**Kick-off: four-needle gripper for porous plies**

Robot users who unstack cloth, felt, foam and fibre mats can't use suction cups, because the air passes straight through. We will offer them a compressed-air gripper with four needles on a yielding shank. We sell through dealers, so it must suit tooling that customers already own, and a customer must be able to change a worn needle on the robot with a hand key. Plan for 500 a year at a middle price.

**Work**
- Lift one ply of up to 0.4 kg from a stack and release it cleanly.
- Needle travel 10 mm, settable down to nothing, at 200 mm/s. Driving force 90 N in all at 6 bar.
- At full setting the points go at least 2 mm deep into the ply. Withdrawn, none stands proud.
- The shank yields 20 mm, because stack height varies. The face must stay on the stack while the needles drive in, and the head may turn no more than 1° either way.

**Fits**
- Split clamp for a 20 mm h9 shank, jaws up to 30 mm wide, 30 mm free behind.
- Customers' brackets: two M5 screws, 22 mm apart.
- Filtered air, 3 to 8 bar, M5 fittings, all on one side.
- Customers' 4 mm round slot switches.

**Limits**
- Shank end to contact face 155 mm; span 170 mm in any needle position; body 30 mm thick without fittings.
- Mass 350 g.
- It survives 200 N on the face when driven home, and a 50 N sideways knock on any moving part but the needles.
- Two shifts a day in lint, inside a fenced cell.

We are a small turning and milling shop. This volume won't pay for moulds or dies, and we have no equipment for making or leak-testing air seals.

**Design reasoning**

## What the ply and the robot ask

A needle that enters straight goes 1 mm deeper for each 1 mm of travel, so 10 mm of travel would pin several plies together. The needles must enter at a shallow angle, and two pairs must cross so that the ply can't slide off either.

The load cases are:
- 90 N of needle drive, part of which lifts the head off the stack;
- 0.4 kg of ply, about 8 N with 1 g of lifting acceleration, or 2 N a needle;
- 200 N on the face with the shank home;
- 50 N sideways on a moving part, up to 76 mm from the shank's axis, which twists the head with 3.8 N m.

## Angle and layout

About 2 mm of the travel goes to hiding the points, which leaves 8.1 mm outside the face.

| Choice | Result | Verdict |
|---|---|---|
| Needles at 10° | 8.1 × sin 10° = 1.4 mm deep | too shallow |
| **Needles at 20°** | 2.8 mm deep, lift 90 × sin 20° = 31 N | chosen |
| Needles at 30° | 4.0 mm deep, lift 45 N, and 68 N at 8 bar | needs a much stiffer shank |
| One central cylinder | stroke turned 70° by wedges or links | more sliding joints in lint |
| Cylinders in line with the needles | a 25 mm barrel clears the face only 12.5/tan 20° = 34 mm from the exit | block about 50 mm wide |
| **Cylinders beside the needles, pulling** | barrels bolt to a 30 mm block | chosen |
| Spring outside the shaft | only 8 mm left for its coils when home, and open to lint | longer, and it clogs |
| **Spring inside the shaft** | 151 mm | chosen |

Each rod points outward and away from the stack. It pulls an L-shaped carrier toward the block, and the carrier pushes two needles out through the face. The second side is the first turned 180° about the shank, but with its barrel rolled over so that the ports stay on one side.

## Needle drive

We can't make seals, so each side gets a bought double-acting cylinder, bore 12, rod 6, stroke 10. The rod side has 85 mm², giving 51 N at 6 bar and about 45 N after seal friction. A 10 mm bore with a 4 mm rod would give 40 N before friction. The 25 mm square barrel suits the 30 mm thickness limit.

The needles run 18 mm from the rod, so a stall puts 45 × 18 = 0.8 N m, or 1.1 N m at 8 bar, on the rod's bearing and the needle guides. The 2.05 mm guides are 14.6 mm long in the block and have no bushes. The pairs pass with their axes 3 mm apart, which leaves 1 mm between needles.

An M5 screw in each carrier meets the barrel's end face and sets the stroke, at 0.8 mm a turn. A lock nut holds it.

## Keeping the face on the stack

At 8 bar the needles lift the head with up to 2 × 68 × sin 20° = 46.5 N, counting no help from seal friction. The head's own weight takes off about 2.7 N when it points down, so the spring must give at least 44 N as fitted. One of 26 N at this rate would let the face lift in the first 6 mm even at 6 bar.

The spring has 1.25 mm wire, 10.6 mm outside diameter and 28 working coils, at 1.06 N/mm. From 108 mm free it is fitted at 66 mm (44.5 N) and ends at 46 mm (66 N); closed, it is 39 mm long. Across the diameter it clears the 7.8 mm tail rod by 0.3 mm and its 11 mm room by 0.4 mm. When home, the wire bears about 960 MPa, near half its strength, so it is shot-peened silicon-chrome steel, and its life at full travel is to be tested.

The 14.4 mm shaft has 30 mm inside the sleeve when extended. An 8 mm-class tail rod in a bush at the far end lengthens the guidance. A 50 N knock at the contact face, 87 mm from the sleeve's mouth, bends the shaft there with 4.4 N m, about 24 MPa in the hollow section.

Three 2 mm pins serve as round keys. If one took the whole 3.8 N m, it would press 540 N on 10.4 mm² of groove, or 52 MPa.

The end cap stops the shaft outward, through a polyurethane ring. Inward, the shaft lands on the bush's flange: 200 N on a 41 mm² seat is 5 MPa.

## Pieces and how we make them

At 500 a year everything of our own is cut from bar, sheet or wire, apart from the coiled spring.

| Piece | Material | Process | What that asks |
|---|---|---|---|
| Block | 6061-T6 | milled, anodised | each seat and its needle guides in one set-up |
| Carriers | 6061-T6 | milled, anodised | needle sockets and rod pocket in one set-up |
| Contact plate | acetal | milled | angled fixture; feather edges milled back |
| Needles | stainless 420 | turned, hardened, ground | pointed while soft |
| Shaft | 6061-T6 | turned, keyways milled, hard anodised | outside turned before hollowing |
| Tail rod | 6061-T6 | turned, hard anodised | relief behind the stud thread |
| Sleeve | 6061-T6 | turned, hard anodised | key holes drilled before boring |
| Collar, end cap | 6061-T6 | turned, anodised | short pieces, few chuckings |
| Guide bush | acetal | turned | bore and seat in one chucking |
| Buffer ring | polyurethane, 90 Shore A | punched from 5 mm sheet | standard 18 and 12 mm hollow punches |
| Spring | silicon-chrome spring steel | coiled, shot-peened | closed ends |

Cylinders, pins, screws and nuts are bought in catalogue sizes, so dealers can supply them; only the 18 mm stop screw is no ISO 4026 length.

## Air and switches

All four M5 ports face one side. The outer ports drive the needles out and the inner ones withdraw them. The user tees each pair to one 5/2 valve and sets the speed with meter-out fittings. The hoses need slack for the head's 20 mm. The barrels' slots take the 4 mm switches, and a window in the carrier passes the lead.

## Building it and changing a needle

1. Press the dowel into the block, fit the shaft with its M5 screw, then fit the contact plate.
2. Build each slide on the bench: cylinder, carrier, needles.
3. Enter the needles through the block. They place the barrel, which floats 0.25 mm on its screws until these are tight. One screw goes in through the carrier's window.
4. Add the stop screws and lock nuts.
5. Fit the tail rod and spring, then the sleeve with its bush, keys and collar, and last the end cap with the buffer ring bonded to it.

To change a needle, lock off the robot, vent the air, loosen one M3 set screw from the work side, draw the needle out through the face, and push the new one in to the socket's floor. No depth needs setting. A tongue on the carrier limits its swing while needles are out.

## Check against the brief

- **Ply of 0.4 kg:** 2 N halfway along the exposed point gives about 33 MPa in the needle where it leaves the block. Grip in each cloth, and clean release, are to be tested.
- **Travel 10 mm, settable to nothing:** the range is met, the lock near zero isn't shown. Below 3 mm of stroke the lock nut is only partly on its thread, with 2.9 mm where the points reach the face and only 1 mm at zero, where its hold is to be tested. A 20 mm stop screw must replace the 18 mm one: it leaves 3 mm at zero, for a span of 156 mm.
- **200 mm/s:** to be tested with the user's fittings.
- **90 N at 6 bar:** met at the rods, 2 × 45 N, if seal friction is as estimated. Guide friction against a dead stop may take 6 to 10 N a side, leaving 70 to 78 N at the points; to be tested. Where the 90 N counts must be asked; if at the points, bore and shank spring must grow.
- **Depth 2 mm:** met, 2.8 mm. Withdrawn points lie 0.65 mm below the face.
- **Yield 20 mm:** met, from shaft end to bush.
- **Face stays down:** met up to 8 bar only if the spring gives its full load, once the robot has pressed the head off its outward stop, for which 1 mm is enough: spring and weight give 44.5 + 2.7 = 47.2 N as fitted, against 46.5 N of lift. Seal friction of 6 N a side, not counted here, takes 2 × 6 × sin 20° = 4 N off the lift, but is an estimate, so the spring's order must set at least 44 N at 66 mm. Driven home, the face presses on the stack with about 68 N, and how soft plies take that is to be tested.
- **Turn within 1°:** met, 0.11 mm of key play at 7.55 mm radius, or 0.8° either way before anodising narrows it.
- **Clamp and brackets:** met, with the jaws at the sleeve's cap end. The sleeve is 48 mm long, and the cap reaches 28.5 mm behind it. The block has two M5 holes at 22 mm.
- **Air and switches:** ports met. At 3 bar about 2 × 19 N is left, to be tested in cloth. The tongue clears a fitted switch by under 0.2 mm, of which slot play can take 0.1 mm, so it needs more relief.
- **Size:** met, at 151 of 155 mm long, 152 of 170 mm span with needles in, and 25 of 30 mm thick.
- **Mass 350 g:** adding up the pieces gives about 310 g. That is inside the limit, but the first one must be weighed.
- **200 N on the face:** met at the bush, 5 MPa where acetal yields near 65.
- **50 N knock:** shaft and key groove hold by the sums above, at 24 and 52 MPa against a yield of 276 MPa. At a carrier's upper edge it puts 50 × 23/18 = 64 N on two needles, or about 980 MPa in the 24 mm between carrier and block, which hardened 420, yielding near 1400 MPa, bears. The cylinder's rod bearing is to be checked against its maker's side-load limit and tested.
- **Needle change on the robot:** met, with a 1.5 mm hex key.
- **Two shifts in lint:** to be tested; the needle guides are unsealed. If they jam or wear, they need wipers and bushes. With its bare needles, the gripper may run only inside the fence.
- **Middle price:** not costed; to be priced at 500 a year before release.

One more weak spot: let go from full travel, the head reaches its outward stop with 1.2 J. Metal on metal, that would be an estimated 4 kN, or more in a stiff mount, and the tail rod's relief and the cap's M4 screw yield near 4 kN. If either part breaks, the spring can throw the head off the shank, needles and all. So a 5 mm polyurethane ring between end cap and sleeve cushions the stop. At roughly 1.1 kN/mm it brings the blow down to √(2 × 1.2 J × 1.1 kN/mm) = 1.6 kN, or about 2 kN if it stiffens under the shock. A soft ring bends the cap's flange, which is therefore 2.5 mm thick: 2 kN gives it about 80 MPa, where a 1 mm flange would see about 480 MPa and yield. The cap's thinner centre, round the countersink, and fatigue at the tail rod's relief are still to be worked out; if either fails, that piece must be steel. The tail rod is longer by the ring's thickness, which keeps the 20 mm of yield and leaves 30 − 28.5 = 1.5 mm free behind the clamp. Users should still back off with the robot, and we must test this blow before release.

design.py (build123d, millimetres) builds the pieces and their assembly, and ends with product, the parts list, where each made piece names the folder of its shop programs. Its other words: bodies: what moves as one, the first standing still; joins: how the copies of a body hold; joints: a tree, each at 0 in the pose drawn; after: joints that move first; holds_by: the pair that keeps a setting, or hand, or load; stops: copies that meet at the end of a range; springs: their two ends; order: each copy with the way it comes from, and how far; show: about six seconds of the product at work; stands: false if it is held, hung or bolted down; mounted: what a wall, door or bench holds; comes_out: pulls right out; part_of: the larger machine; yearly: how many are made in a year; spec: the ratings, loads, sizes and flows of such a product; drives: what moves each axis; tools: tool points with their payload.

FILE: design.py
"""Pneumatic four-needle gripper on a sprung, non-rotating shank: needles out, shank extended."""
from math import cos, radians, sin, tan

from build123d import *


# Travels
STROKE = 10
SLOPE = 20  # of needles and cylinders to the contact face
SHANK_TRAVEL = 20

# Workshop standards
PITCH = {3: 0.5, 4: 0.7, 5: 0.8, 6: 1}
DRILL_POINT = 140
FIT, COATED_FIT = 0.04, 0.08  # comes off a shaft that slides or slips; the second leaves room for hard anodising
LEAD_IN = 0.3
CSK_HEAD, CSK_SCREW_L = 6.72, 8  # ISO 10642 M3, on both rods
CLEARANCE = {3: 3.4, 4: 4.5, 5: 5.5}

# Block and contact plate
BLOCK_W, BLOCK_T, BLOCK_H, BLOCK_EDGE = 30, 25, 47, 0.5
PLATE_T, PLATE_CORNER, PLATE_HOLE = 3, 1, 10.5
PLATE_SCREWS = [(-10.5, 2.5), (10.5, -2.5)]
PLATE_SCREW_HEAD, PLATE_SCREW_SUNK = 5.5, 0.1
PLATE_SCREW_CONE, PLATE_SINK_D = 6.3, 6  # ISO 7046 M3: the head's cone, carried on to its face; the rim sinks in a plain mouth
PLATE_SCREW_L, PLATE_THREAD, PLATE_DRILL = 8, 6.5, 8
WELL_D, WELL_FLOOR, WELL_EDGE = 9.5, 12, 0.5  # takes a locating pin, and the shank screw at its floor
MOUNT_PITCH, MOUNT_Z, MOUTH_EDGE = 22, 5, 0.15  # M5 mounting holes
MOUNT_THREAD = 10  # they run through and are tapped from both faces
SEAT_GAP = 0.5  # between a barrel and the ledge under it
SEAT_THREAD, SEAT_DRILL = 7, 8.5
SHANK_DOWEL, DOWEL_L, DOWEL_HOLE, SHAFT_DOWEL_HOLE = 2, 6, 3.5, 2.1  # a light press in the block, and shut in by the shaft

# Needles
NEEDLE_D, NEEDLE_POINT, NEEDLE_TIP = 2, 11, 0.2
NEEDLE_L, NEEDLE_END = 60, 0.2  # blunt end
NEEDLE_YS = (10.5, -7.5)  # of the right pair; the left pair passes 3 beside it
NEEDLE_RISE = 18  # from the rod's axis
NEEDLE_EXIT = 7  # beyond the middle of the contact face
GUIDE_D, PLATE_GUIDE_D = 2.05, 2.2
TRIM_AT, TRIM_L, TRIM_DEPTH = 2.5, 2, 0.9  # the feather edge at each needle hole of the plate is milled back

# Bought compact cylinder, 12 x 10, with magnet: ISO 16030 M5 ports, 15.5 mm bolt square, slots for 4 mm round switches
BARREL_W, BARREL_L, BARREL_CORNER = 25, 38, 2
SLOT_D, SLOT_FAR, SLOT_NEAR, SLOT_LIP, RIB_FOOT, LIP_R = 4.2, 9.5, 5.6, 5.9, 8.1, 0.3
BOLT = 15.5 / 2
BOLT_L, BOLT_HOLE, BOLT_HEAD_D, BOLT_HEAD_DEPTH = 40, 3.5, 6.5, 3.5  # the barrel floats 0.25 on its screws until they are tight
PORT_XS, PORT_Z = (7, 28), -0.5  # M5 x 0.8 for push-in fittings
PORT_THREAD, PORT_DRILL, PORT_PASSAGE = 4.5, 5.2, 1.5  # full thread
GLAND_D, CLIP_DEPTH, CLIP_T = 13, 1.5, 1  # the rod's collar and its circlip, sunk in the end face
BORE, BORE_FLOOR, PISTON_L, BUMPER_D, BUMPER_L = 12, 5.5, 14.5, 10, 3
ROD_D, ROD_OUT, ROD_FLATS, ROD_FLATS_L = 6, 3.5, 5, 3
ROD_THREAD, ROD_DRILL = 6, 7.5  # M3

# Carrier
CARRIER_L, CARRIER_W, CARRIER_T, CARRIER_GAP, CARRIER_EDGE = 33, 25, 10, 0.5, 0.3
LEG_T, LEG_CENTRE, SCOOP_R, BLEND_R = 5, 8, 5, 1
TONGUE_L, TONGUE_H, TONGUE_PLAY = 23, 3, 0.5  # its inner side is a quarter round, which clears a switch in the slot
RECESS_DEPTH, RECESS_H = 1, 3
END_RECESS_DEPTH, END_RECESS_Y = 0.4, 2  # it carries on round the inner end
RECESS_R = 2  # the recess runs out in the cutter's radius
WINDOW_D = 6.5  # one passes a switch's lead
ROD_POCKET, ROD_POCKET_W, ROD_POCKET_L, ROD_SCREW_SUNK = 1.5, 5.1, 7.6, 0.15  # an oblong pocket holds the rod by its flats
NEEDLE_SOCKET = 14.5  # its flat floor sets the point and takes the thrust
SET_SCREW_X, SET_SCREW_YS, SET_SCREW_L = 6, (10, -7.5), 4  # the outer screw stands 0.5 inside its needle, which its 2 mm flat point covers
SET_THREAD, SET_DRILL = 5.5, 7
STOP_RISE, NUT_FLATS, NUT_T = 7.5, 8, 4
STOP_L = 18
STOP_GAP = 0.2  # backed off for the full stroke; turned in, the stop screw meets the barrel's end face beside the collar
STOP_TURNS, NUT_TURNS = (STOP_GAP + STROKE) / PITCH[5], 14

# Shank: 20 h9 for a split tooling clamp, turned to its low limit, since anodising adds up to 0.025
SHANK_D, SLEEVE_L, COLLAR_L = 20 - 0.05, 48, 8.5
CAP_D, CAP_T, CAP_FLANGE_D, CAP_FLANGE = 12, 3.5, 18, 2.5
BUFFER_T = 5  # polyurethane ring between end cap and sleeve
SHAFT_D, SHAFT_PLAY, SHAFT_FREE, SHOULDER_D, SHOULDER_L = 14.5, 0.1, 28, 16, 8
GROOVE_ANGLES, GROOVE_D, GROOVE_START = (90, 210, 330), 2.2, 3  # wide enough for all three keys after indexing and anodising
COLLAR_HOLE = 15
COLLAR_BORE, COLLAR_LIP, SPIGOT_L = 18.3, 1, 7.3
KEY_D, KEY_L, KEY_HOLE, KEY_DRILL, KEY_CIRCLE = 2, 16, 2.05, 16.5, 15.1  # ISO 2338 pins, bonded in reamed holes as round keys
PILOT_D, PILOT_L, PILOT_BORE, SHANK_DOWEL_Y = 8, 4, 4.5, 6
SHANK_SCREW_L, SHANK_THREAD = 20, 14
TAIL_D, TAIL_THREAD, TAIL_DRILL, CAP_RECESS = 8, 9, 11, 1
TAIL_SCREW, TAIL_SCREW_L, TAIL_SCREW_HEAD = 4, 10, 8.96  # ISO 10642 M4, A2-70, in the end cap, tightened to 2 N m
TAIL_FLATS, TAIL_FLATS_L = 7, 3
STUD_D, STUD_L, STUD_THREAD, STUD_DRILL = 6, 9, 10.5, 12  # M6, into the floor of the spring room, tightened to 2.5 N m
STUD_RELIEF_D, STUD_RELIEF, STUD_END = 4.6, 1.5, 0.7
BUSH_D, BUSH_L, BUSH_FLANGE_D, BUSH_FLANGE, BUSH_PLAY = 12, 4, 14, 1, 0.2
SPRING_ROOM, SPRING_ROOM_L = 11, 46  # in the hollow shaft
# At 8 bar the needles lift the head with up to 46.5 N. Spring and weight outdo that from the start of the travel.
SPRING_D, SPRING_WIRE, SPRING_COILS, SPRING_FREE = 10.6, 1.25, 28, 108  # 1.06 N/mm, 44.5 to 66 N, 650 to 960 MPa

# Heights above the end cap's face
SLEEVE_Z = CAP_T + BUFFER_T
COLLAR_Z = SLEEVE_Z + SLEEVE_L
BLOCK_Z = COLLAR_Z + COLLAR_L + SHAFT_FREE + SHOULDER_L
FACE_Z = BLOCK_Z + BLOCK_H + PLATE_T
SPRING_Z = SLEEVE_Z + BUSH_L + BUSH_FLANGE
SHAFT_L = BLOCK_Z - SPRING_Z - SHANK_TRAVEL
GUIDE_L = SLEEVE_L + SPIGOT_L - BUSH_L
SPRING_L = SHANK_TRAVEL + SPRING_ROOM_L
TAIL_Z = CAP_T - CAP_RECESS
TAIL_L = SPRING_Z + SPRING_L - TAIL_Z

# The right seat in the block's coordinates: x along the rod, z toward the needles
SIN, COS = sin(radians(SLOPE)), cos(radians(SLOPE))
SEAT_X = BLOCK_W / 2 - BARREL_W / 2 * SIN
SEAT_Z = BLOCK_H + PLATE_T - (NEEDLE_RISE + (NEEDLE_EXIT + SEAT_X) * SIN) / COS
LEDGE = BARREL_W / 2 + SEAT_GAP
SEATS = [Rot(0, 0, turn) * Pos(SEAT_X, 0, SEAT_Z) * Rot(0, SLOPE, 0) for turn in (0, 180)]
BOLTS = [(BOLT, BOLT), (-BOLT, -BOLT)]
TOP_TRIMS = [(side * (TRIM_AT - NEEDLE_EXIT), side * y) for side in (1, -1) for y in NEEDLE_YS]
UNDER_TRIMS = [(side * (PLATE_T * COS / SIN - NEEDLE_EXIT - TRIM_AT), side * y) for side in (1, -1) for y in NEEDLE_YS]

# Stations along the rod, from the seat
EXIT_X = -(NEEDLE_EXIT + SEAT_X + NEEDLE_RISE * SIN) / COS
ROD_X = BORE_FLOOR + PISTON_L
GLAND_X = ROD_X + STROKE
ROD_L = BARREL_L + ROD_OUT - ROD_X
LEG_X = CARRIER_L - LEG_T
CARRIER_X = BARREL_L + ROD_OUT - ROD_POCKET - LEG_X
HEEL_X = CARRIER_X + NEEDLE_SOCKET
NEEDLE_OUT = NEEDLE_L - HEEL_X + EXIT_X  # from the exit to the point
CARRIER_UNDER = BARREL_W / 2 + CARRIER_GAP
CARRIER_TOP = CARRIER_UNDER + CARRIER_T
TONGUE_Y = -SLOT_LIP - TONGUE_PLAY
RECESS_Y = -CARRIER_W / 2 + RECESS_DEPTH
RECESS_END = TONGUE_L - (RECESS_R**2 - (RECESS_R - RECESS_DEPTH) ** 2) ** 0.5

UP = (Align.CENTER, Align.CENTER, Align.MIN)
DOWN = (Align.CENTER, Align.CENTER, Align.MAX)
CORNER = (Align.MIN, Align.MIN)
ALONG_X = Rot(0, 90, 0)
FLIP = Rot(180, 0, 0)


def core(size):
    """The tap drill of a metric thread."""
    return size - PITCH[size]


def point(d):
    """The length of a drill's point."""
    return d / 2 / tan(radians(DRILL_POINT / 2))


def bored(d, depth, edge=LEAD_IN):
    """A flat-bottomed hole with a lead-in, down from each current location."""
    Cylinder(d / 2, depth, align=DOWN, mode=Mode.SUBTRACT)
    if edge:
        Cone(d / 2, d / 2 + edge, edge, align=DOWN, mode=Mode.SUBTRACT)


def drilled(d, depth, edge=0):
    """A blind hole that ends in the drill's point."""
    bored(d, depth, edge)
    with Locations((0, 0, -depth)):
        Cone(0, d / 2, point(d), align=DOWN, mode=Mode.SUBTRACT)


def tapped(size, thread, depth, edge=0):
    """A blind tapped hole."""
    drilled(core(size), depth)
    bored(size, thread, edge)


def circles(part, radius, z):
    """The circular edges of that radius at that height."""
    return part.edges().filter_by(GeomType.CIRCLE).filter_by(lambda e: abs(e.radius - radius) < 1e-4 and abs(e.arc_center.Z - z) < 1e-4)


def ring_groove(inner, outer, z, width):
    """A turned groove between two diameters."""
    with BuildSketch(Plane.XZ) as section:
        with Locations((inner / 2, z)):
            Rectangle((outer - inner) / 2, width, align=CORNER)
    revolve(section.sketch, Axis.Z, mode=Mode.SUBTRACT)


def block_outline():
    """The right half of the block's front, upward: foot, ledge, seat, flank, with its outer corners broken."""
    root = (SEAT_X - LEDGE * SIN, SEAT_Z - LEDGE * COS)
    side, edge = BLOCK_W / 2, BLOCK_EDGE
    tip = root[1] - (side - root[0]) * SIN / COS
    return [(side - edge, 0), (side, edge), (side, tip - edge), (side - edge * COS, tip + edge * SIN), root,
            (side, SEAT_Z + BARREL_W / 2 * COS), (side, BLOCK_H - edge), (side - edge, BLOCK_H)]


def make_block():
    with BuildPart() as block:
        with BuildSketch(Plane.XZ):
            half = block_outline()
            Polygon(*half, *[(-x, z) for x, z in reversed(half)], align=None)
        extrude(amount=BLOCK_T / 2, both=True)
        chamfer([e for f in block.faces().filter_by(Axis.Y) for e in f.edges()], BLOCK_EDGE)
        # Contact end: central well and plate screws
        with Locations((0, 0, BLOCK_H)):
            bored(WELL_D, BLOCK_H - WELL_FLOOR, WELL_EDGE)
            Hole(CLEARANCE[5] / 2)
            with Locations(*PLATE_SCREWS):
                tapped(3, PLATE_THREAD, PLATE_DRILL)
        # Shank end: pilot bore and clocking dowel
        with Locations(FLIP):
            bored(PILOT_D, PILOT_BORE)
        with Locations(Pos(0, SHANK_DOWEL_Y, 0) * FLIP):
            drilled(SHANK_DOWEL, DOWEL_HOLE, LEAD_IN)
        # Mounting holes
        for face in (Plane.XZ.offset(BLOCK_T / 2), Plane.XZ.offset(-BLOCK_T / 2).rotated((0, 0, 180))):
            with Locations(face), Locations((-MOUNT_PITCH / 2, MOUNT_Z), (MOUNT_PITCH / 2, MOUNT_Z)):
                Hole(core(5) / 2)
                bored(5, MOUNT_THREAD, MOUTH_EDGE)
        # Seats: barrel screws and needle guides
        for seat in SEATS:
            with Locations(*[seat * Pos(0, y, z) * ALONG_X for y, z in BOLTS]):
                tapped(3, SEAT_THREAD, SEAT_DRILL)
            with Locations(*[seat * Pos(0, y, NEEDLE_RISE) * ALONG_X for y in NEEDLE_YS]):
                bored(GUIDE_D, -EXIT_X, 0)
    return block.part


def make_contact_plate():
    with BuildPart() as plate:
        with BuildSketch():
            RectangleRounded(BLOCK_W, BLOCK_T, PLATE_CORNER)
            Circle(PLATE_HOLE / 2, mode=Mode.SUBTRACT)
        extrude(amount=PLATE_T)
        with Locations(*[(x, y, PLATE_T) for x, y in PLATE_SCREWS]):
            rim = PLATE_SCREW_SUNK + (PLATE_SCREW_CONE - PLATE_SINK_D) / 2
            CounterBoreHole(CLEARANCE[3] / 2, PLATE_SINK_D / 2, rim)
            with Locations((0, 0, -rim)):
                Cone(0, PLATE_SINK_D / 2, PLATE_SINK_D / 2, align=DOWN, mode=Mode.SUBTRACT)
        with Locations(*[Pos(0, 0, -BLOCK_H) * seat * Pos(0, y, NEEDLE_RISE) * ALONG_X for seat in SEATS for y in NEEDLE_YS]):
            bored(PLATE_GUIDE_D, NEEDLE_OUT - EXIT_X, 0)
        for z, trims in ((0, UNDER_TRIMS), (PLATE_T - TRIM_DEPTH, TOP_TRIMS)):
            with BuildSketch(Plane.XY.offset(z)), Locations(*trims):
                SlotCenterToCenter(TRIM_L, NEEDLE_D)
            extrude(amount=TRIM_DEPTH, mode=Mode.SUBTRACT)
    return plate.part


def carrier_side():
    """The carrier's L, with the scoop at its outer corner."""
    foot = LEG_CENTRE - CARRIER_W / 2
    with BuildSketch() as side:
        Polygon((0, CARRIER_UNDER), (LEG_X, CARRIER_UNDER), (LEG_X, foot), (CARRIER_L, foot), (CARRIER_L, CARRIER_TOP), (0, CARRIER_TOP), align=None)
        with Locations((CARRIER_L, CARRIER_TOP)):
            Circle(SCOOP_R, mode=Mode.SUBTRACT)
        fillet(side.vertices().filter_by(lambda v: v.X > 0 and v.Y > LEG_CENTRE), BLEND_R)
        chamfer(side.vertices().group_by(Axis.X)[0].sort_by(Axis.Y)[-1], BLOCK_EDGE)
    return side.sketch


def make_carrier():
    with BuildPart() as carrier:
        extrude(Plane.XZ * carrier_side(), amount=CARRIER_W / 2, both=True)
        rim = [e for f in carrier.faces().filter_by(Axis.Y) for e in f.edges()]
        chamfer([e for e in rim if e.center().Z > CARRIER_UNDER + 1 or e.center().X > CARRIER_L - 0.1], CARRIER_EDGE)
        # Round end of the short leg
        with BuildSketch(Plane.YZ):
            with Locations((0, LEG_CENTRE)):
                Circle(CARRIER_W / 2)
                Rectangle(CARRIER_W, CARRIER_TOP, align=(Align.CENTER, Align.MIN))
        extrude(amount=CARRIER_L, mode=Mode.INTERSECT)
        with BuildSketch(Plane.XY.offset(LEG_CENTRE)):
            with Locations((CARRIER_L, CARRIER_W / 2)):
                Polygon((0, -CARRIER_EDGE), (0, 0), (-CARRIER_EDGE, 0), align=None)
        revolve(axis=Axis((0, 0, LEG_CENTRE), (-1, 0, 0)), revolution_arc=180, mode=Mode.SUBTRACT)
        # Recessed flank, and the tongue that reaches into the barrel's slotted corner and keeps the carrier from swinging while its needles are out
        with BuildSketch(Plane.XY.offset(CARRIER_UNDER)):
            with Locations((0, RECESS_Y - RECESS_R)):
                SlotCenterToCenter(2 * RECESS_END, 2 * RECESS_R)
        extrude(amount=RECESS_H, mode=Mode.SUBTRACT)
        with BuildSketch(Plane.YZ):
            with Locations((RECESS_Y, CARRIER_UNDER)):
                SlotOverall(2 * (TONGUE_Y - RECESS_Y), 2 * TONGUE_H)
                Rectangle(CARRIER_W, TONGUE_H, align=(Align.MIN, Align.MAX), mode=Mode.INTERSECT)
        extrude(amount=TONGUE_L)
        with BuildSketch(Plane.XY.offset(CARRIER_UNDER + RECESS_H)):
            with Locations((END_RECESS_DEPTH - RECESS_R, END_RECESS_Y - CARRIER_W / 2)):
                SlotCenterToCenter(CARRIER_W, 2 * RECESS_R, rotation=90)
        extrude(amount=-RECESS_H - TONGUE_H, mode=Mode.SUBTRACT)
        # Short leg: rod screw, stop screw and windows
        with Locations(Plane.YZ.offset(CARRIER_L)):
            CounterSinkHole(CLEARANCE[3] / 2, CSK_HEAD / 2 + ROD_SCREW_SUNK, LEG_T, counter_sink_angle=90)
            with Locations((0, STOP_RISE)):
                bored(5, LEG_T, 0)  # M5
        with Locations(*[Pos(LEG_X, y, BOLT) * Rot(0, -90, 0) for y in (-BOLT, BOLT)]):
            bored(WINDOW_D, LEG_T)
        with BuildSketch(Plane.YZ.offset(LEG_X)):
            SlotOverall(ROD_POCKET_L, ROD_POCKET_W, rotation=90)
        extrude(amount=ROD_POCKET, mode=Mode.SUBTRACT)
        chamfer(carrier.edges(Select.LAST).filter_by(lambda e: abs(e.center().X - LEG_X) < 1e-4 and abs(e.center().Y) < ROD_D / 2 and abs(e.center().Z) < ROD_POCKET_L / 2 + 0.1), LEAD_IN)
        # Long leg: needle sockets and their set screws
        with Locations(*[Pos(0, y, NEEDLE_RISE) * Rot(0, -90, 0) for y in NEEDLE_YS]):
            bored(GUIDE_D, NEEDLE_SOCKET)
        with Locations(*[(SET_SCREW_X, y, CARRIER_TOP) for y in SET_SCREW_YS]):
            tapped(3, SET_THREAD, SET_DRILL, LEAD_IN)
    return carrier.part


def make_needle():
    r = NEEDLE_D / 2
    with BuildPart() as needle:
        Cylinder(r, NEEDLE_L - NEEDLE_POINT, align=UP)
        chamfer(circles(needle, r, 0), NEEDLE_END)
        with Locations((0, 0, NEEDLE_L)):
            Cone(r, NEEDLE_TIP / 2, NEEDLE_POINT, align=DOWN)
    return needle.part


def make_shaft():
    r, pilot = (SHAFT_D - SHAFT_PLAY) / 2, (PILOT_D - COATED_FIT) / 2
    with BuildPart() as shaft:
        Cylinder(pilot, PILOT_L, align=UP)
        Cylinder(SHOULDER_D / 2, SHOULDER_L, align=DOWN)
        Cylinder(r, SHAFT_L, align=DOWN)
        chamfer(circles(shaft, pilot, PILOT_L) + circles(shaft, SHOULDER_D / 2, -SHOULDER_L) + circles(shaft, r, -SHAFT_L), LEAD_IN)
        # Three keyways, open at the inner end
        for angle in GROOVE_ANGLES:
            with Locations(Rot(0, 0, angle) * Pos(KEY_CIRCLE / 2, 0, -SHOULDER_L - GROOVE_START)):
                Sphere(GROOVE_D / 2, rotation=(0, 90, 0), mode=Mode.SUBTRACT)
                Cylinder(GROOVE_D / 2, SHAFT_L, align=DOWN, mode=Mode.SUBTRACT)
        with Locations((0, 0, PILOT_L)):
            Hole(core(5) / 2)
            bored(5, SHANK_THREAD, 0)
        with Locations((0, SHANK_DOWEL_Y, 0)):
            drilled(SHAFT_DOWEL_HOLE, DOWEL_HOLE, LEAD_IN)
        # Spring room, with the tail rod's thread in its floor
        with Locations(Pos(0, 0, -SHAFT_L) * FLIP):
            bored(SPRING_ROOM, SPRING_ROOM_L)
            tapped(STUD_D, SPRING_ROOM_L + STUD_THREAD, SPRING_ROOM_L + STUD_DRILL)
    return shaft.part


def make_tail_rod():
    """It guides the spring, runs in the bush and carries the end cap."""
    r = (TAIL_D - BUSH_PLAY) / 2
    with BuildPart() as rod:
        Cylinder(r, TAIL_L, align=UP)
        Cylinder(STUD_D / 2, TAIL_L + STUD_L, align=UP)
        chamfer(circles(rod, r, 0), LEAD_IN)
        chamfer(circles(rod, STUD_D / 2, TAIL_L + STUD_L), STUD_END)
        ring_groove(STUD_RELIEF_D, TAIL_D, TAIL_L, STUD_RELIEF)
        with Locations(FLIP):
            tapped(TAIL_SCREW, TAIL_THREAD, TAIL_DRILL, LEAD_IN)
        with GridLocations(0, TAIL_FLATS + TAIL_D, 1, 2):
            Box(TAIL_D, TAIL_D, TAIL_FLATS_L, align=UP, mode=Mode.SUBTRACT)
    return rod.part


def make_sleeve():
    spigot, top = (COLLAR_BORE - COATED_FIT) / 2, SLEEVE_L + SPIGOT_L
    with BuildPart() as sleeve:
        Cylinder(SHANK_D / 2, SLEEVE_L, align=UP)
        Cylinder(spigot, top, align=UP)
        chamfer(circles(sleeve, SHANK_D / 2, 0) + circles(sleeve, spigot, top), LEAD_IN)
        # Key holes; guide bore, which opens them; seat of the bush
        with Locations((0, 0, top)):
            with PolarLocations(KEY_CIRCLE / 2, len(GROOVE_ANGLES), GROOVE_ANGLES[0]):
                drilled(KEY_HOLE, KEY_DRILL)
            bored(SHAFT_D, GUIDE_L)
            Hole(BUSH_D / 2)
    return sleeve.part


def make_collar():
    """Bonded on the sleeve's spigot with retaining compound; its lip shuts the keys in."""
    with BuildPart() as collar:
        Cylinder(SHANK_D / 2, COLLAR_L, align=UP)
        chamfer(circles(collar, SHANK_D / 2, COLLAR_L), LEAD_IN)
        Hole(COLLAR_HOLE / 2)
        with Locations(FLIP):
            bored(COLLAR_BORE, COLLAR_L - COLLAR_LIP)
    return collar.part


def make_guide_bush():
    """A slip fit in the sleeve: the spring stands on its flange and keeps it seated, and the shaft lands on it."""
    r = (BUSH_D - FIT) / 2
    with BuildPart() as bush:
        Cylinder(BUSH_FLANGE_D / 2, BUSH_FLANGE, align=UP)
        Cylinder(r, BUSH_L - LEAD_IN, align=DOWN)
        chamfer(circles(bush, r, LEAD_IN - BUSH_L), LEAD_IN)
        with Locations((0, 0, BUSH_FLANGE)):
            bored(TAIL_D, BUSH_L + BUSH_FLANGE)
    return bush.part


def make_end_cap():
    """It stops the shaft against the sleeve's end, through the buffer ring; its recess centres it on the tail rod."""
    with BuildPart() as cap:
        Cylinder(CAP_D / 2, CAP_T, align=UP)
        chamfer(circles(cap, CAP_D / 2, 0), LEAD_IN)
        with Locations((0, 0, CAP_T)):
            Cylinder(CAP_FLANGE_D / 2, CAP_FLANGE, align=DOWN)
            bored(TAIL_D, CAP_RECESS)
        with Locations(FLIP):
            CounterSinkHole(CLEARANCE[TAIL_SCREW] / 2, TAIL_SCREW_HEAD / 2, counter_sink_angle=90)
    return cap.part


def make_buffer_ring():
    """Bonded to the end cap, it cushions the outward stop."""
    with BuildPart() as ring:
        Cylinder(CAP_FLANGE_D / 2, BUFFER_T, align=UP)
        Hole(BUSH_D / 2)
    return ring.part


def make_spring():
    with BuildPart() as spring:
        Cylinder(SPRING_D / 2, SPRING_L, align=UP)
        Hole(SPRING_D / 2 - SPRING_WIRE)
    return spring.part


# Bought parts


def barrel_section():
    """The extrusion: two round corners for the screws, two with a pair of switch slots beside a rib."""
    half = BARREL_W / 2
    with BuildSketch() as section:
        Rectangle(BARREL_W, BARREL_W)
        fillet(section.vertices().filter_by(lambda v: v.X * v.Y > 0), BARREL_CORNER)
        with PolarLocations(0, 2):
            Polygon((-half, SLOT_LIP), (-SLOT_FAR, SLOT_LIP), (-SLOT_FAR, RIB_FOOT), (-RIB_FOOT, SLOT_FAR), (-SLOT_LIP, SLOT_FAR), (-SLOT_LIP, half), (-half, half), align=None, mode=Mode.SUBTRACT)
            with Locations((-SLOT_FAR, SLOT_NEAR), (-SLOT_NEAR, SLOT_FAR)):
                Circle(SLOT_D / 2, mode=Mode.SUBTRACT)
        fillet(section.vertices().filter_by(lambda v: abs(min(abs(v.X), abs(v.Y)) - SLOT_LIP) < 1e-4 and max(abs(v.X), abs(v.Y)) > SLOT_FAR + 1), LIP_R)
    return section.sketch


def circlip_outline():
    """DIN 472, 13 x 1: what stands out of its groove."""
    with BuildSketch() as clip:
        Circle(GLAND_D / 2 + LEAD_IN)
        with Locations((0.4, 0)):
            Circle(GLAND_D / 2 - 1, mode=Mode.SUBTRACT)
        with PolarLocations(5.1, 2, -25, 50, endpoint=True):
            Circle(1.5)
            Circle(0.75, mode=Mode.SUBTRACT)
        Polygon((0, 0), (GLAND_D, -2.5), (GLAND_D, 2.5), align=None, mode=Mode.SUBTRACT)
    return clip.sketch


def make_barrel():
    """The cylinder's fixed part."""
    with BuildPart() as barrel:
        extrude(Plane.YZ * barrel_section(), amount=BARREL_L, dir=(1, 0, 0))
        # Rod end: collar behind its circlip, and the screws' counterbores
        with Locations(Plane.YZ.offset(BARREL_L)):
            bored(GLAND_D, CLIP_DEPTH + CLIP_T)
            bored(ROD_D, BARREL_L - GLAND_X, 0)
            with Locations(*BOLTS):
                CounterBoreHole(BOLT_HOLE / 2, BOLT_HEAD_D / 2, BOLT_HEAD_DEPTH)
        extrude(Plane.YZ.offset(BARREL_L - CLIP_DEPTH - CLIP_T) * circlip_outline(), amount=CLIP_T, dir=(1, 0, 0))
        with Locations(Plane.YZ.offset(GLAND_X)):
            bored(BORE, GLAND_X - BORE_FLOOR, 0)
        # Air ports
        with Locations(Plane.XZ.offset(BARREL_W / 2)), Locations(*[(x, PORT_Z) for x in PORT_XS]):
            tapped(5, PORT_THREAD, PORT_DRILL, MOUTH_EDGE)
            bored(PORT_PASSAGE, BARREL_W / 2, 0)
    return barrel.part


def make_piston_rod():
    """The cylinder's moving part."""
    r = (ROD_D - FIT) / 2
    with BuildPart() as rod:
        Cylinder(r, ROD_L, align=UP)
        chamfer(circles(rod, r, ROD_L), LEAD_IN)
        Cylinder(BUMPER_D / 2, PISTON_L, align=DOWN)
        with Locations((0, 0, -BUMPER_L)):
            Cylinder((BORE - FIT) / 2, PISTON_L - 2 * BUMPER_L, align=DOWN)
        with Locations((0, 0, ROD_L)):
            tapped(3, ROD_THREAD, ROD_DRILL)
            with GridLocations(0, ROD_FLATS + ROD_D, 1, 2):
                Box(ROD_D, ROD_D, ROD_FLATS_L, align=DOWN, mode=Mode.SUBTRACT)
    return rod.part


def hex_socket(flats, depth):
    with BuildSketch(Plane.XY) as socket:
        RegularPolygon(flats / 2, 6, major_radius=False)
    return extrude(socket.sketch, amount=-depth, mode=Mode.PRIVATE)


def cap_screw(size, length, head, key):
    """ISO 4762."""
    with BuildPart() as screw:
        Cylinder(head / 2, size, align=UP)
        Cylinder(size / 2, length, align=DOWN)
        chamfer(circles(screw, head / 2, size), size / 12)
        chamfer(circles(screw, size / 2, -length), 0.12 * size)
        with Locations((0, 0, size)):
            add(hex_socket(key, 0.55 * size), mode=Mode.SUBTRACT)
    return screw.part


def countersunk_screw(size, length, cone, key=None, rim=None):
    """ISO 10642 with a key's size; without one, ISO 7046 with a cross recess and a trimmed rim."""
    with BuildPart() as screw:
        Cone(size / 2, cone / 2, (cone - size) / 2, align=DOWN)
        if rim:
            Cylinder(rim / 2, length, align=DOWN, mode=Mode.INTERSECT)
        Cylinder(size / 2, length, align=DOWN)
        chamfer(circles(screw, size / 2, -length), size / 10)
        if key:
            add(hex_socket(key, 0.44 * size), mode=Mode.SUBTRACT)
        else:
            for plane in (Plane.XZ, Plane.YZ):
                with BuildSketch(plane):
                    Polygon((-1.6, 0), (-0.5, -1.7), (0.5, -1.7), (1.6, 0), align=None)
                extrude(amount=0.35, both=True, mode=Mode.SUBTRACT)
    return screw.part


def set_screw(size, length, key, socket):
    """ISO 4026."""
    with BuildPart() as screw:
        Cylinder(size / 2, length, align=DOWN)
        chamfer(circles(screw, size / 2, -length), 0.12 * size)
        chamfer(circles(screw, size / 2, 0), 0.08 * size)
        add(hex_socket(key, socket), mode=Mode.SUBTRACT)
    return screw.part


def make_lock_nut():
    """DIN 934, M5."""
    r = NUT_FLATS / 2
    with BuildPart() as nut:
        with BuildSketch(Plane.XZ):
            Polygon((5 / 2, 0), (r - 0.1, 0), (r + 0.9, 0.6), (r + 0.9, NUT_T - 0.6), (r - 0.1, NUT_T), (5 / 2, NUT_T), align=None)
        revolve(axis=Axis.Z)
        with BuildSketch():
            RegularPolygon(r, 6, major_radius=False, rotation=30)
        extrude(amount=NUT_T, mode=Mode.INTERSECT)
    return nut.part


def dowel(d, length=DOWEL_L):
    """ISO 2338."""
    with BuildPart() as pin:
        Cylinder(d / 2, length, align=UP)
        chamfer(pin.edges().filter_by(GeomType.CIRCLE), d / 10)
    return pin.part


# The right arm, then the left; copies are numbered in that order
ARMS = [Pos(0, 0, BLOCK_Z) * seat for seat in SEATS]


def on_arms(x, y=0, z=0):
    """The same place on both arms, with a round piece's axis pointing out along the rod."""
    return [arm * Pos(x, y, z) * ALONG_X for arm in ARMS]


if __name__ == "__main__":
    barrel, rod, carrier, needle = make_barrel(), make_piston_rod(), make_carrier(), make_needle()
    barrel_screw, flush_screw = cap_screw(3, BOLT_L, 5.5, 2.5), countersunk_screw(3, CSK_SCREW_L, CSK_HEAD, 2)
    plate_screw = countersunk_screw(3, PLATE_SCREW_L, PLATE_SCREW_CONE, rim=PLATE_SCREW_HEAD)
    needle_screw, stop_screw = set_screw(3, SET_SCREW_L, 1.5, 1.6), set_screw(5, STOP_L, 2.5, 3)
    nut, key = make_lock_nut(), dowel(KEY_D, KEY_L)
    assembly = Compound(children=[
        Pos(0, 0, SLEEVE_Z) * make_sleeve(),  # Sleeve-1
        Pos(0, 0, COLLAR_Z) * make_collar(),  # Collar-1
        Pos(0, 0, SLEEVE_Z + BUSH_L) * make_guide_bush(),  # Guide bush-1
        *[Rot(0, 0, a) * Pos(KEY_CIRCLE / 2, 0, COLLAR_Z + SPIGOT_L - KEY_L) * key for a in GROOVE_ANGLES],  # Key
        Pos(0, 0, SPRING_Z) * make_spring(),  # Spring-1
        Pos(0, 0, BLOCK_Z) * make_shaft(),  # Shaft-1
        Pos(0, 0, TAIL_Z) * make_tail_rod(),  # Tail rod-1
        Location() * make_end_cap(),  # End cap-1
        Pos(0, 0, CAP_T) * make_buffer_ring(),  # Buffer ring-1
        FLIP * countersunk_screw(TAIL_SCREW, TAIL_SCREW_L, TAIL_SCREW_HEAD, 2.5),  # Tail screw-1
        Pos(0, 0, BLOCK_Z) * make_block(),  # Block-1
        Pos(0, SHANK_DOWEL_Y, BLOCK_Z - DOWEL_L / 2) * dowel(SHANK_DOWEL),  # Shank dowel-1
        Pos(0, 0, BLOCK_Z + WELL_FLOOR) * cap_screw(5, SHANK_SCREW_L, 8.5, 4),  # Shank screw-1
        Pos(0, 0, BLOCK_Z + BLOCK_H) * make_contact_plate(),  # Contact plate-1
        *[Pos(x, y, FACE_Z - PLATE_SCREW_SUNK) * plate_screw for x, y in PLATE_SCREWS],  # Plate screw
        ARMS[0] * barrel,  # Barrel-1
        ARMS[1] * FLIP * barrel,  # Barrel-2
        *[arm * Pos(BARREL_L - BOLT_HEAD_DEPTH, y, z) * ALONG_X * barrel_screw for arm in ARMS for y, z in BOLTS],  # Barrel screw
        *[place * rod for place in on_arms(ROD_X)],  # Piston rod
        *[arm * Pos(CARRIER_X, 0, 0) * carrier for arm in ARMS],  # Carrier
        *[place * flush_screw for place in on_arms(CARRIER_X + CARRIER_L - ROD_SCREW_SUNK)],  # Flush screw
        *[arm * Pos(HEEL_X, y, NEEDLE_RISE) * Rot(0, -90, 0) * needle for arm in ARMS for y in NEEDLE_YS],  # Needle
        *[arm * Pos(CARRIER_X + SET_SCREW_X, y, NEEDLE_RISE + NEEDLE_D / 2 + SET_SCREW_L) * needle_screw for arm in ARMS for y in SET_SCREW_YS],  # Needle screw
        *[place * stop_screw for place in on_arms(BARREL_L + STOP_GAP + STOP_L, 0, STOP_RISE)],  # Stop screw
        *[place * nut for place in on_arms(CARRIER_X + CARRIER_L, 0, STOP_RISE)],  # Lock nut
    ])


def spot(k, x, y=0, z=0):
    """A point of arm k (1 right, 2 left) in the product's frame."""
    return [round(v, 3) for v in (ARMS[k - 1] * Pos(x, y, z)).position]


def way(k, x, y=0, z=0):
    """A direction of arm k in the product's frame."""
    return [round(v, 6) for v in (ARMS[k - 1] * Pos(x, y, z)).position - ARMS[k - 1].position]


def thread(male, size, start, end):
    return {"male": male, "d": size, "pitch": PITCH[size], "from": [0, 0, start], "to": [0, 0, end]}


def made(folder, material="aluminium 6061-T6", finish="anodised aluminium", **more):
    return {"folder": folder, "material": material, "finish": finish, **more}


def pair(name, k):
    """The two copies of a piece on arm k."""
    return [f"{name}-{2 * k - 1}", f"{name}-{2 * k}"]


def arm_steps(k):
    """A slide is built on the bench. Its needles, entered point first, are the dowels that place the barrel on its seat;
    the barrel screws follow, one through the carrier's window, and clamp it where it stands."""
    out = way(k, 1)
    return [
        {"group": f"slide {k}", "steps": [
            {"put": [f"Barrel-{k}", f"Piston rod-{k}"]},
            {"put": [f"Carrier-{k}"], "from": out, "travel": 35},
            {"put": [f"Flush screw-{k}"], "from": out, "travel": 14},
            {"put": pair("Needle", k), "from": way(k, -1), "travel": 30},
            {"put": pair("Needle screw", k), "from": way(k, 0, 0, 1), "travel": 8}]},
        {"put": [f"@slide {k}"], "from": out, "travel": 50},
        {"put": pair("Barrel screw", k), "from": out, "travel": 55},
        {"put": [f"Stop screw-{k}"], "from": out, "travel": 12},
        {"put": [f"Lock nut-{k}"], "from": out, "travel": 14}]


def air_way(k, port, room):
    """From a port's mouth to the far side of its chamber."""
    side = 1 if k == 1 else -1
    return {"of": "air", "bar": 8, "in": spot(k, port, side * (1 - BARREL_W / 2), side * PORT_Z), "out": spot(k, room, side * (BORE + BUMPER_D) / 4), "bore": 1}


SIDES = {1: "right", 2: "left"}
KEYS = [f"Key-{n + 1}" for n in range(len(GROOVE_ANGLES))]
CLEAR, HARD_CLEAR = "#c2c3c3 anodised aluminium", "#b4b5b5 anodised aluminium"
CYLINDER = f"compact air cylinder {BORE} x {STROKE}, double acting, with magnet and bumpers, 10 bar"

# Supply: filtered air, 3 to 8 bar, from one bistable 5/2 valve in the robot cell, whose stop circuit vents it.
# The outer M5 ports drive the needles out, the inner ones withdraw them; meter-out fittings hold the speed to 200 mm/s,
# at which a stop screw lands with under 200 N on 7 mm2. The gripper has no electrics;
# the user's slot switches read the pistons' magnets. Needles and carriers are unguarded: it works inside the cell's fence.
product = {
    "name": "Four-needle gripper with sprung shank",
    "yearly": 500,
    "pieces": {
        "Block": made("block", finish=CLEAR),
        "Contact plate": made("contact_plate", "acetal (POM)", "white plastic"),
        "Carrier": made("carrier", finish=CLEAR, threads=[{**thread(False, 5, 0, 0), "from": [LEG_X, 0, STOP_RISE], "to": [CARRIER_L, 0, STOP_RISE]}]),
        "Needle": made("needle", "stainless steel 420", "polished stainless steel"),
        "Shaft": made("shaft", finish=HARD_CLEAR, threads=[thread(False, STUD_D, SPRING_ROOM_L - SHAFT_L, SPRING_ROOM_L - SHAFT_L + STUD_THREAD)]),
        "Tail rod": made("tail_rod", finish=HARD_CLEAR, threads=[thread(True, STUD_D, TAIL_L + STUD_RELIEF, TAIL_L + STUD_L)]),
        "Sleeve": made("sleeve", finish="#1e1e20 anodised aluminium"),
        "Collar": made("collar", finish="#2557b0 anodised aluminium"),
        "Guide bush": made("guide_bush", "acetal (POM)", "white plastic"),
        "End cap": made("end_cap", finish=CLEAR),
        "Buffer ring": made("buffer_ring", "polyurethane", "white plastic"),
        "Spring": made("spring", "spring steel", "steel"),
        "Barrel": {"bought": CYLINDER, "material": "aluminium 6063-T6", "finish": HARD_CLEAR, "grams": 41,
                   "threads": [{**thread(False, 5, 0, 0), "from": [x, -BARREL_W / 2, PORT_Z], "to": [x, PORT_THREAD - BARREL_W / 2, PORT_Z]} for x in PORT_XS]},
        "Piston rod": {"bought": CYLINDER, "material": "stainless steel 303", "finish": "stainless steel", "grams": 8, "threads": [thread(False, 3, ROD_L, ROD_L - ROD_THREAD)]},
        "Key": {"bought": f"ISO2338 {KEY_D}x{KEY_L}"},
        "Shank screw": {"bought": f"ISO4762 M5x{SHANK_SCREW_L}", "finish": "blackened steel"},
        "Shank dowel": {"bought": f"ISO2338 {SHANK_DOWEL}x{DOWEL_L}"},
        "Plate screw": {"bought": f"cross-head countersunk screw ISO 7046 M3 x {PLATE_SCREW_L}, A2", "material": "stainless steel 304", "finish": "stainless steel", "grams": 0.5, "threads": [thread(True, 3, -1.7, -PLATE_SCREW_L)]},
        "Barrel screw": {"bought": f"ISO4762 M3x{BOLT_L}", "finish": "stainless steel"},
        "Flush screw": {"bought": f"ISO10642 M3x{CSK_SCREW_L}", "finish": "stainless steel"},
        "Tail screw": {"bought": f"ISO10642 M{TAIL_SCREW}x{TAIL_SCREW_L}", "finish": "stainless steel"},
        "Needle screw": {"bought": f"ISO4026 M3x{SET_SCREW_L}", "finish": "stainless steel"},
        "Stop screw": {"bought": f"ISO4026 M5x{STOP_L}", "finish": "stainless steel"},
        "Lock nut": {"bought": "hexagon nut DIN 934 M5, A2", "material": "stainless steel 304", "finish": "stainless steel", "grams": 1.1, "threads": [thread(False, 5, 0, NUT_T)]},
    },
    "bodies": {
        "shank": ["Sleeve-1", "Collar-1", "Guide bush-1", "Spring-1", *KEYS],
        "head": ["Block-1", "Shaft-1", "Tail rod-1", "End cap-1", "Buffer ring-1", "Tail screw-1", "Shank dowel-1", "Shank screw-1", "Contact plate-1",
                 *[f"{name}-{k}" for k in SIDES for name in ("Plate screw", "Barrel")],
                 *pair("Barrel screw", 1), *pair("Barrel screw", 2)],
        **{f"{side} slide": [*[f"{name}-{k}" for name in ("Carrier", "Piston rod", "Flush screw")], *pair("Needle", k), *pair("Needle screw", k)] for k, side in SIDES.items()},
        **{f"{side} stop screw": [f"Stop screw-{k}"] for k, side in SIDES.items()},
        **{f"{side} lock nut": [f"Lock nut-{k}"] for k, side in SIDES.items()},
    },
    # The tail rod and every screw but the needle and stop screws also take medium threadlocker, which is not listed as a join
    "joins": [
        ["Collar-1", "Sleeve-1", "glue"],
        ["Buffer ring-1", "End cap-1", "glue"],
        ["Shank dowel-1", "Block-1", "press"],
        *[[key, "Sleeve-1", "glue"] for key in KEYS],
    ],
    "joints": [
        {"name": "shank travel", "type": "slide", "on": "shank", "moves": "head", "at": [0, 0, COLLAR_Z], "axis": [0, 0, -1], "range": [0, SHANK_TRAVEL]},
        *[{"name": f"{side} needles", "type": "slide", "on": "head", "moves": f"{side} slide", "at": spot(k, GLAND_X), "axis": way(k, 1), "range": [0, STROKE]} for k, side in SIDES.items()],
        # A stop screw sets the stroke from 10 down to 0. It stands the stroke plus 1 out of the carrier: 2.9 for its nut where the points reach the face
        *[{"name": f"{side} depth", "type": "screw", "on": f"{side} slide", "moves": f"{side} stop screw", "at": spot(k, CARRIER_X + CARRIER_L, 0, STOP_RISE), "axis": way(k, -1),
           "pitch": PITCH[5], "range": [0, 360 * STOP_TURNS], "after": {f"{side} needles": STROKE, f"{side} lock": 360 * STOP_TURNS + 90}, "holds_by": [f"Lock nut-{k}", f"Carrier-{k}"]} for k, side in SIDES.items()],
        *[{"name": f"{side} lock", "type": "screw", "on": f"{side} stop screw", "moves": f"{side} lock nut", "at": spot(k, CARRIER_X + CARRIER_L, 0, STOP_RISE), "axis": way(k, 1),
           "pitch": PITCH[5], "range": [0, 360 * NUT_TURNS], "comes_out": True, "holds_by": [f"Lock nut-{k}", f"Carrier-{k}"]} for k, side in SIDES.items()],
    ],
    "stops": [
        {"joint": "shank travel", "at": 0, "between": ["Buffer ring-1", "Sleeve-1"]},
        {"joint": "shank travel", "at": SHANK_TRAVEL, "between": ["Shaft-1", "Guide bush-1"]},
        *[{"joint": f"{side} needles", "at": at, "between": [f"Piston rod-{k}", f"Barrel-{k}"]} for k, side in SIDES.items() for at in (0, STROKE)],
    ],
    "springs": [{"copy": "Spring-1", "from": ["shank", [0, 0, SPRING_Z]], "to": ["head", [0, 0, SPRING_Z + SPRING_L]]}],
    # 85 mm2 on the rod side give 51 N at 6 bar and 68 N at 8 bar; the greased seals take about 6 N of that
    "drives": [{"joint": f"{side} needles", "by": [f"Barrel-{k}", f"Piston rod-{k}"], "rated": 45, "peak": 61, "speed": 200} for k, side in SIDES.items()],
    "tools": [{"on": pair("Needle", k)[0], "at": spot(k, EXIT_X - NEEDLE_OUT / 2, NEEDLE_YS[0], NEEDLE_RISE), "payload_kg": 0.2} for k in SIDES],
    "order": [
        {"put": ["Block-1"]},
        {"put": ["Shank dowel-1"], "from": [0, 0, -1], "travel": 8},
        {"put": ["Shaft-1"], "from": [0, 0, -1], "travel": 12},
        {"put": ["Shank screw-1"], "from": [0, 0, 1], "travel": 60},
        {"put": ["Contact plate-1"], "from": [0, 0, 1], "travel": 10},
        {"put": ["Plate screw-1", "Plate screw-2"], "from": [0, 0, 1], "travel": 12},
        *arm_steps(1),
        *arm_steps(2),
        {"put": ["Tail rod-1"], "from": [0, 0, -1], "travel": 58},
        {"put": ["Spring-1"], "from": [0, 0, -1], "travel": 81},
        {"group": "sleeve", "steps": [
            {"put": ["Sleeve-1"]},
            {"put": ["Guide bush-1"], "from": [0, 0, 1], "travel": 60},
            {"put": KEYS, "from": [0, 0, 1], "travel": 20},
            {"put": ["Collar-1"], "from": [0, 0, 1], "travel": 12}]},
        {"put": ["@sleeve"], "from": [0, 0, -1], "travel": 68},
        {"group": "cap", "steps": [
            {"put": ["End cap-1"]},
            {"put": ["Buffer ring-1"], "from": [0, 0, 1], "travel": 8}]},
        {"put": ["@cap"], "from": [0, 0, -1], "travel": 12},
        {"put": ["Tail screw-1"], "from": [0, 0, -1], "travel": 15},
    ],
    "show": [
        {"move": {"right needles": STROKE, "left needles": STROKE}, "seconds": 0.8},
        {"move": {"shank travel": SHANK_TRAVEL}, "seconds": 1.2},
        {"move": {"right needles": 0, "left needles": 0}, "seconds": 0.8},
        {"move": {"shank travel": 0}, "seconds": 1.4},
        {"move": {"right needles": STROKE, "left needles": STROKE}, "seconds": 0.9},
        {"move": {"right needles": 0, "left needles": 0}, "seconds": 0.9},
    ],
    "spec": {
        "grams": 310,
        "size": [134, 25, 154],
        "mates": [["Barrel-1", "M5"], ["Barrel-2", "M5"], ["Block-1", "M5"]],
        "work": [{"drive": f"{side} needles", "by": "fluid", "out": f"{side} needles", "travel": STROKE, "newtons": 45, "rated": 51} for side in SIDES.values()],
        "loads": [*[{"in": f"Barrel-{k}", "bar": 8} for k in SIDES],
                  {"on": "Contact plate-1", "newtons": 200, "way": [0, 0, -1], "at": [0, 0, FACE_Z]},  # driven home on the stack
                  {"on": "Carrier-1", "newtons": 50, "way": [0, 1, 0], "at": spot(1, CARRIER_X + LEG_X, -CARRIER_W / 2, LEG_CENTRE)}],  # a knock from the side
        "flows": [air_way(k, port, room) for k in SIDES for port, room in zip(PORT_XS, (BORE_FLOOR + BUMPER_L / 2, GLAND_X - BUMPER_L / 2))],
    },
    "stands": False,
    "mounted": ["Sleeve-1"],
    "part_of": "robot end-of-arm tooling",
}
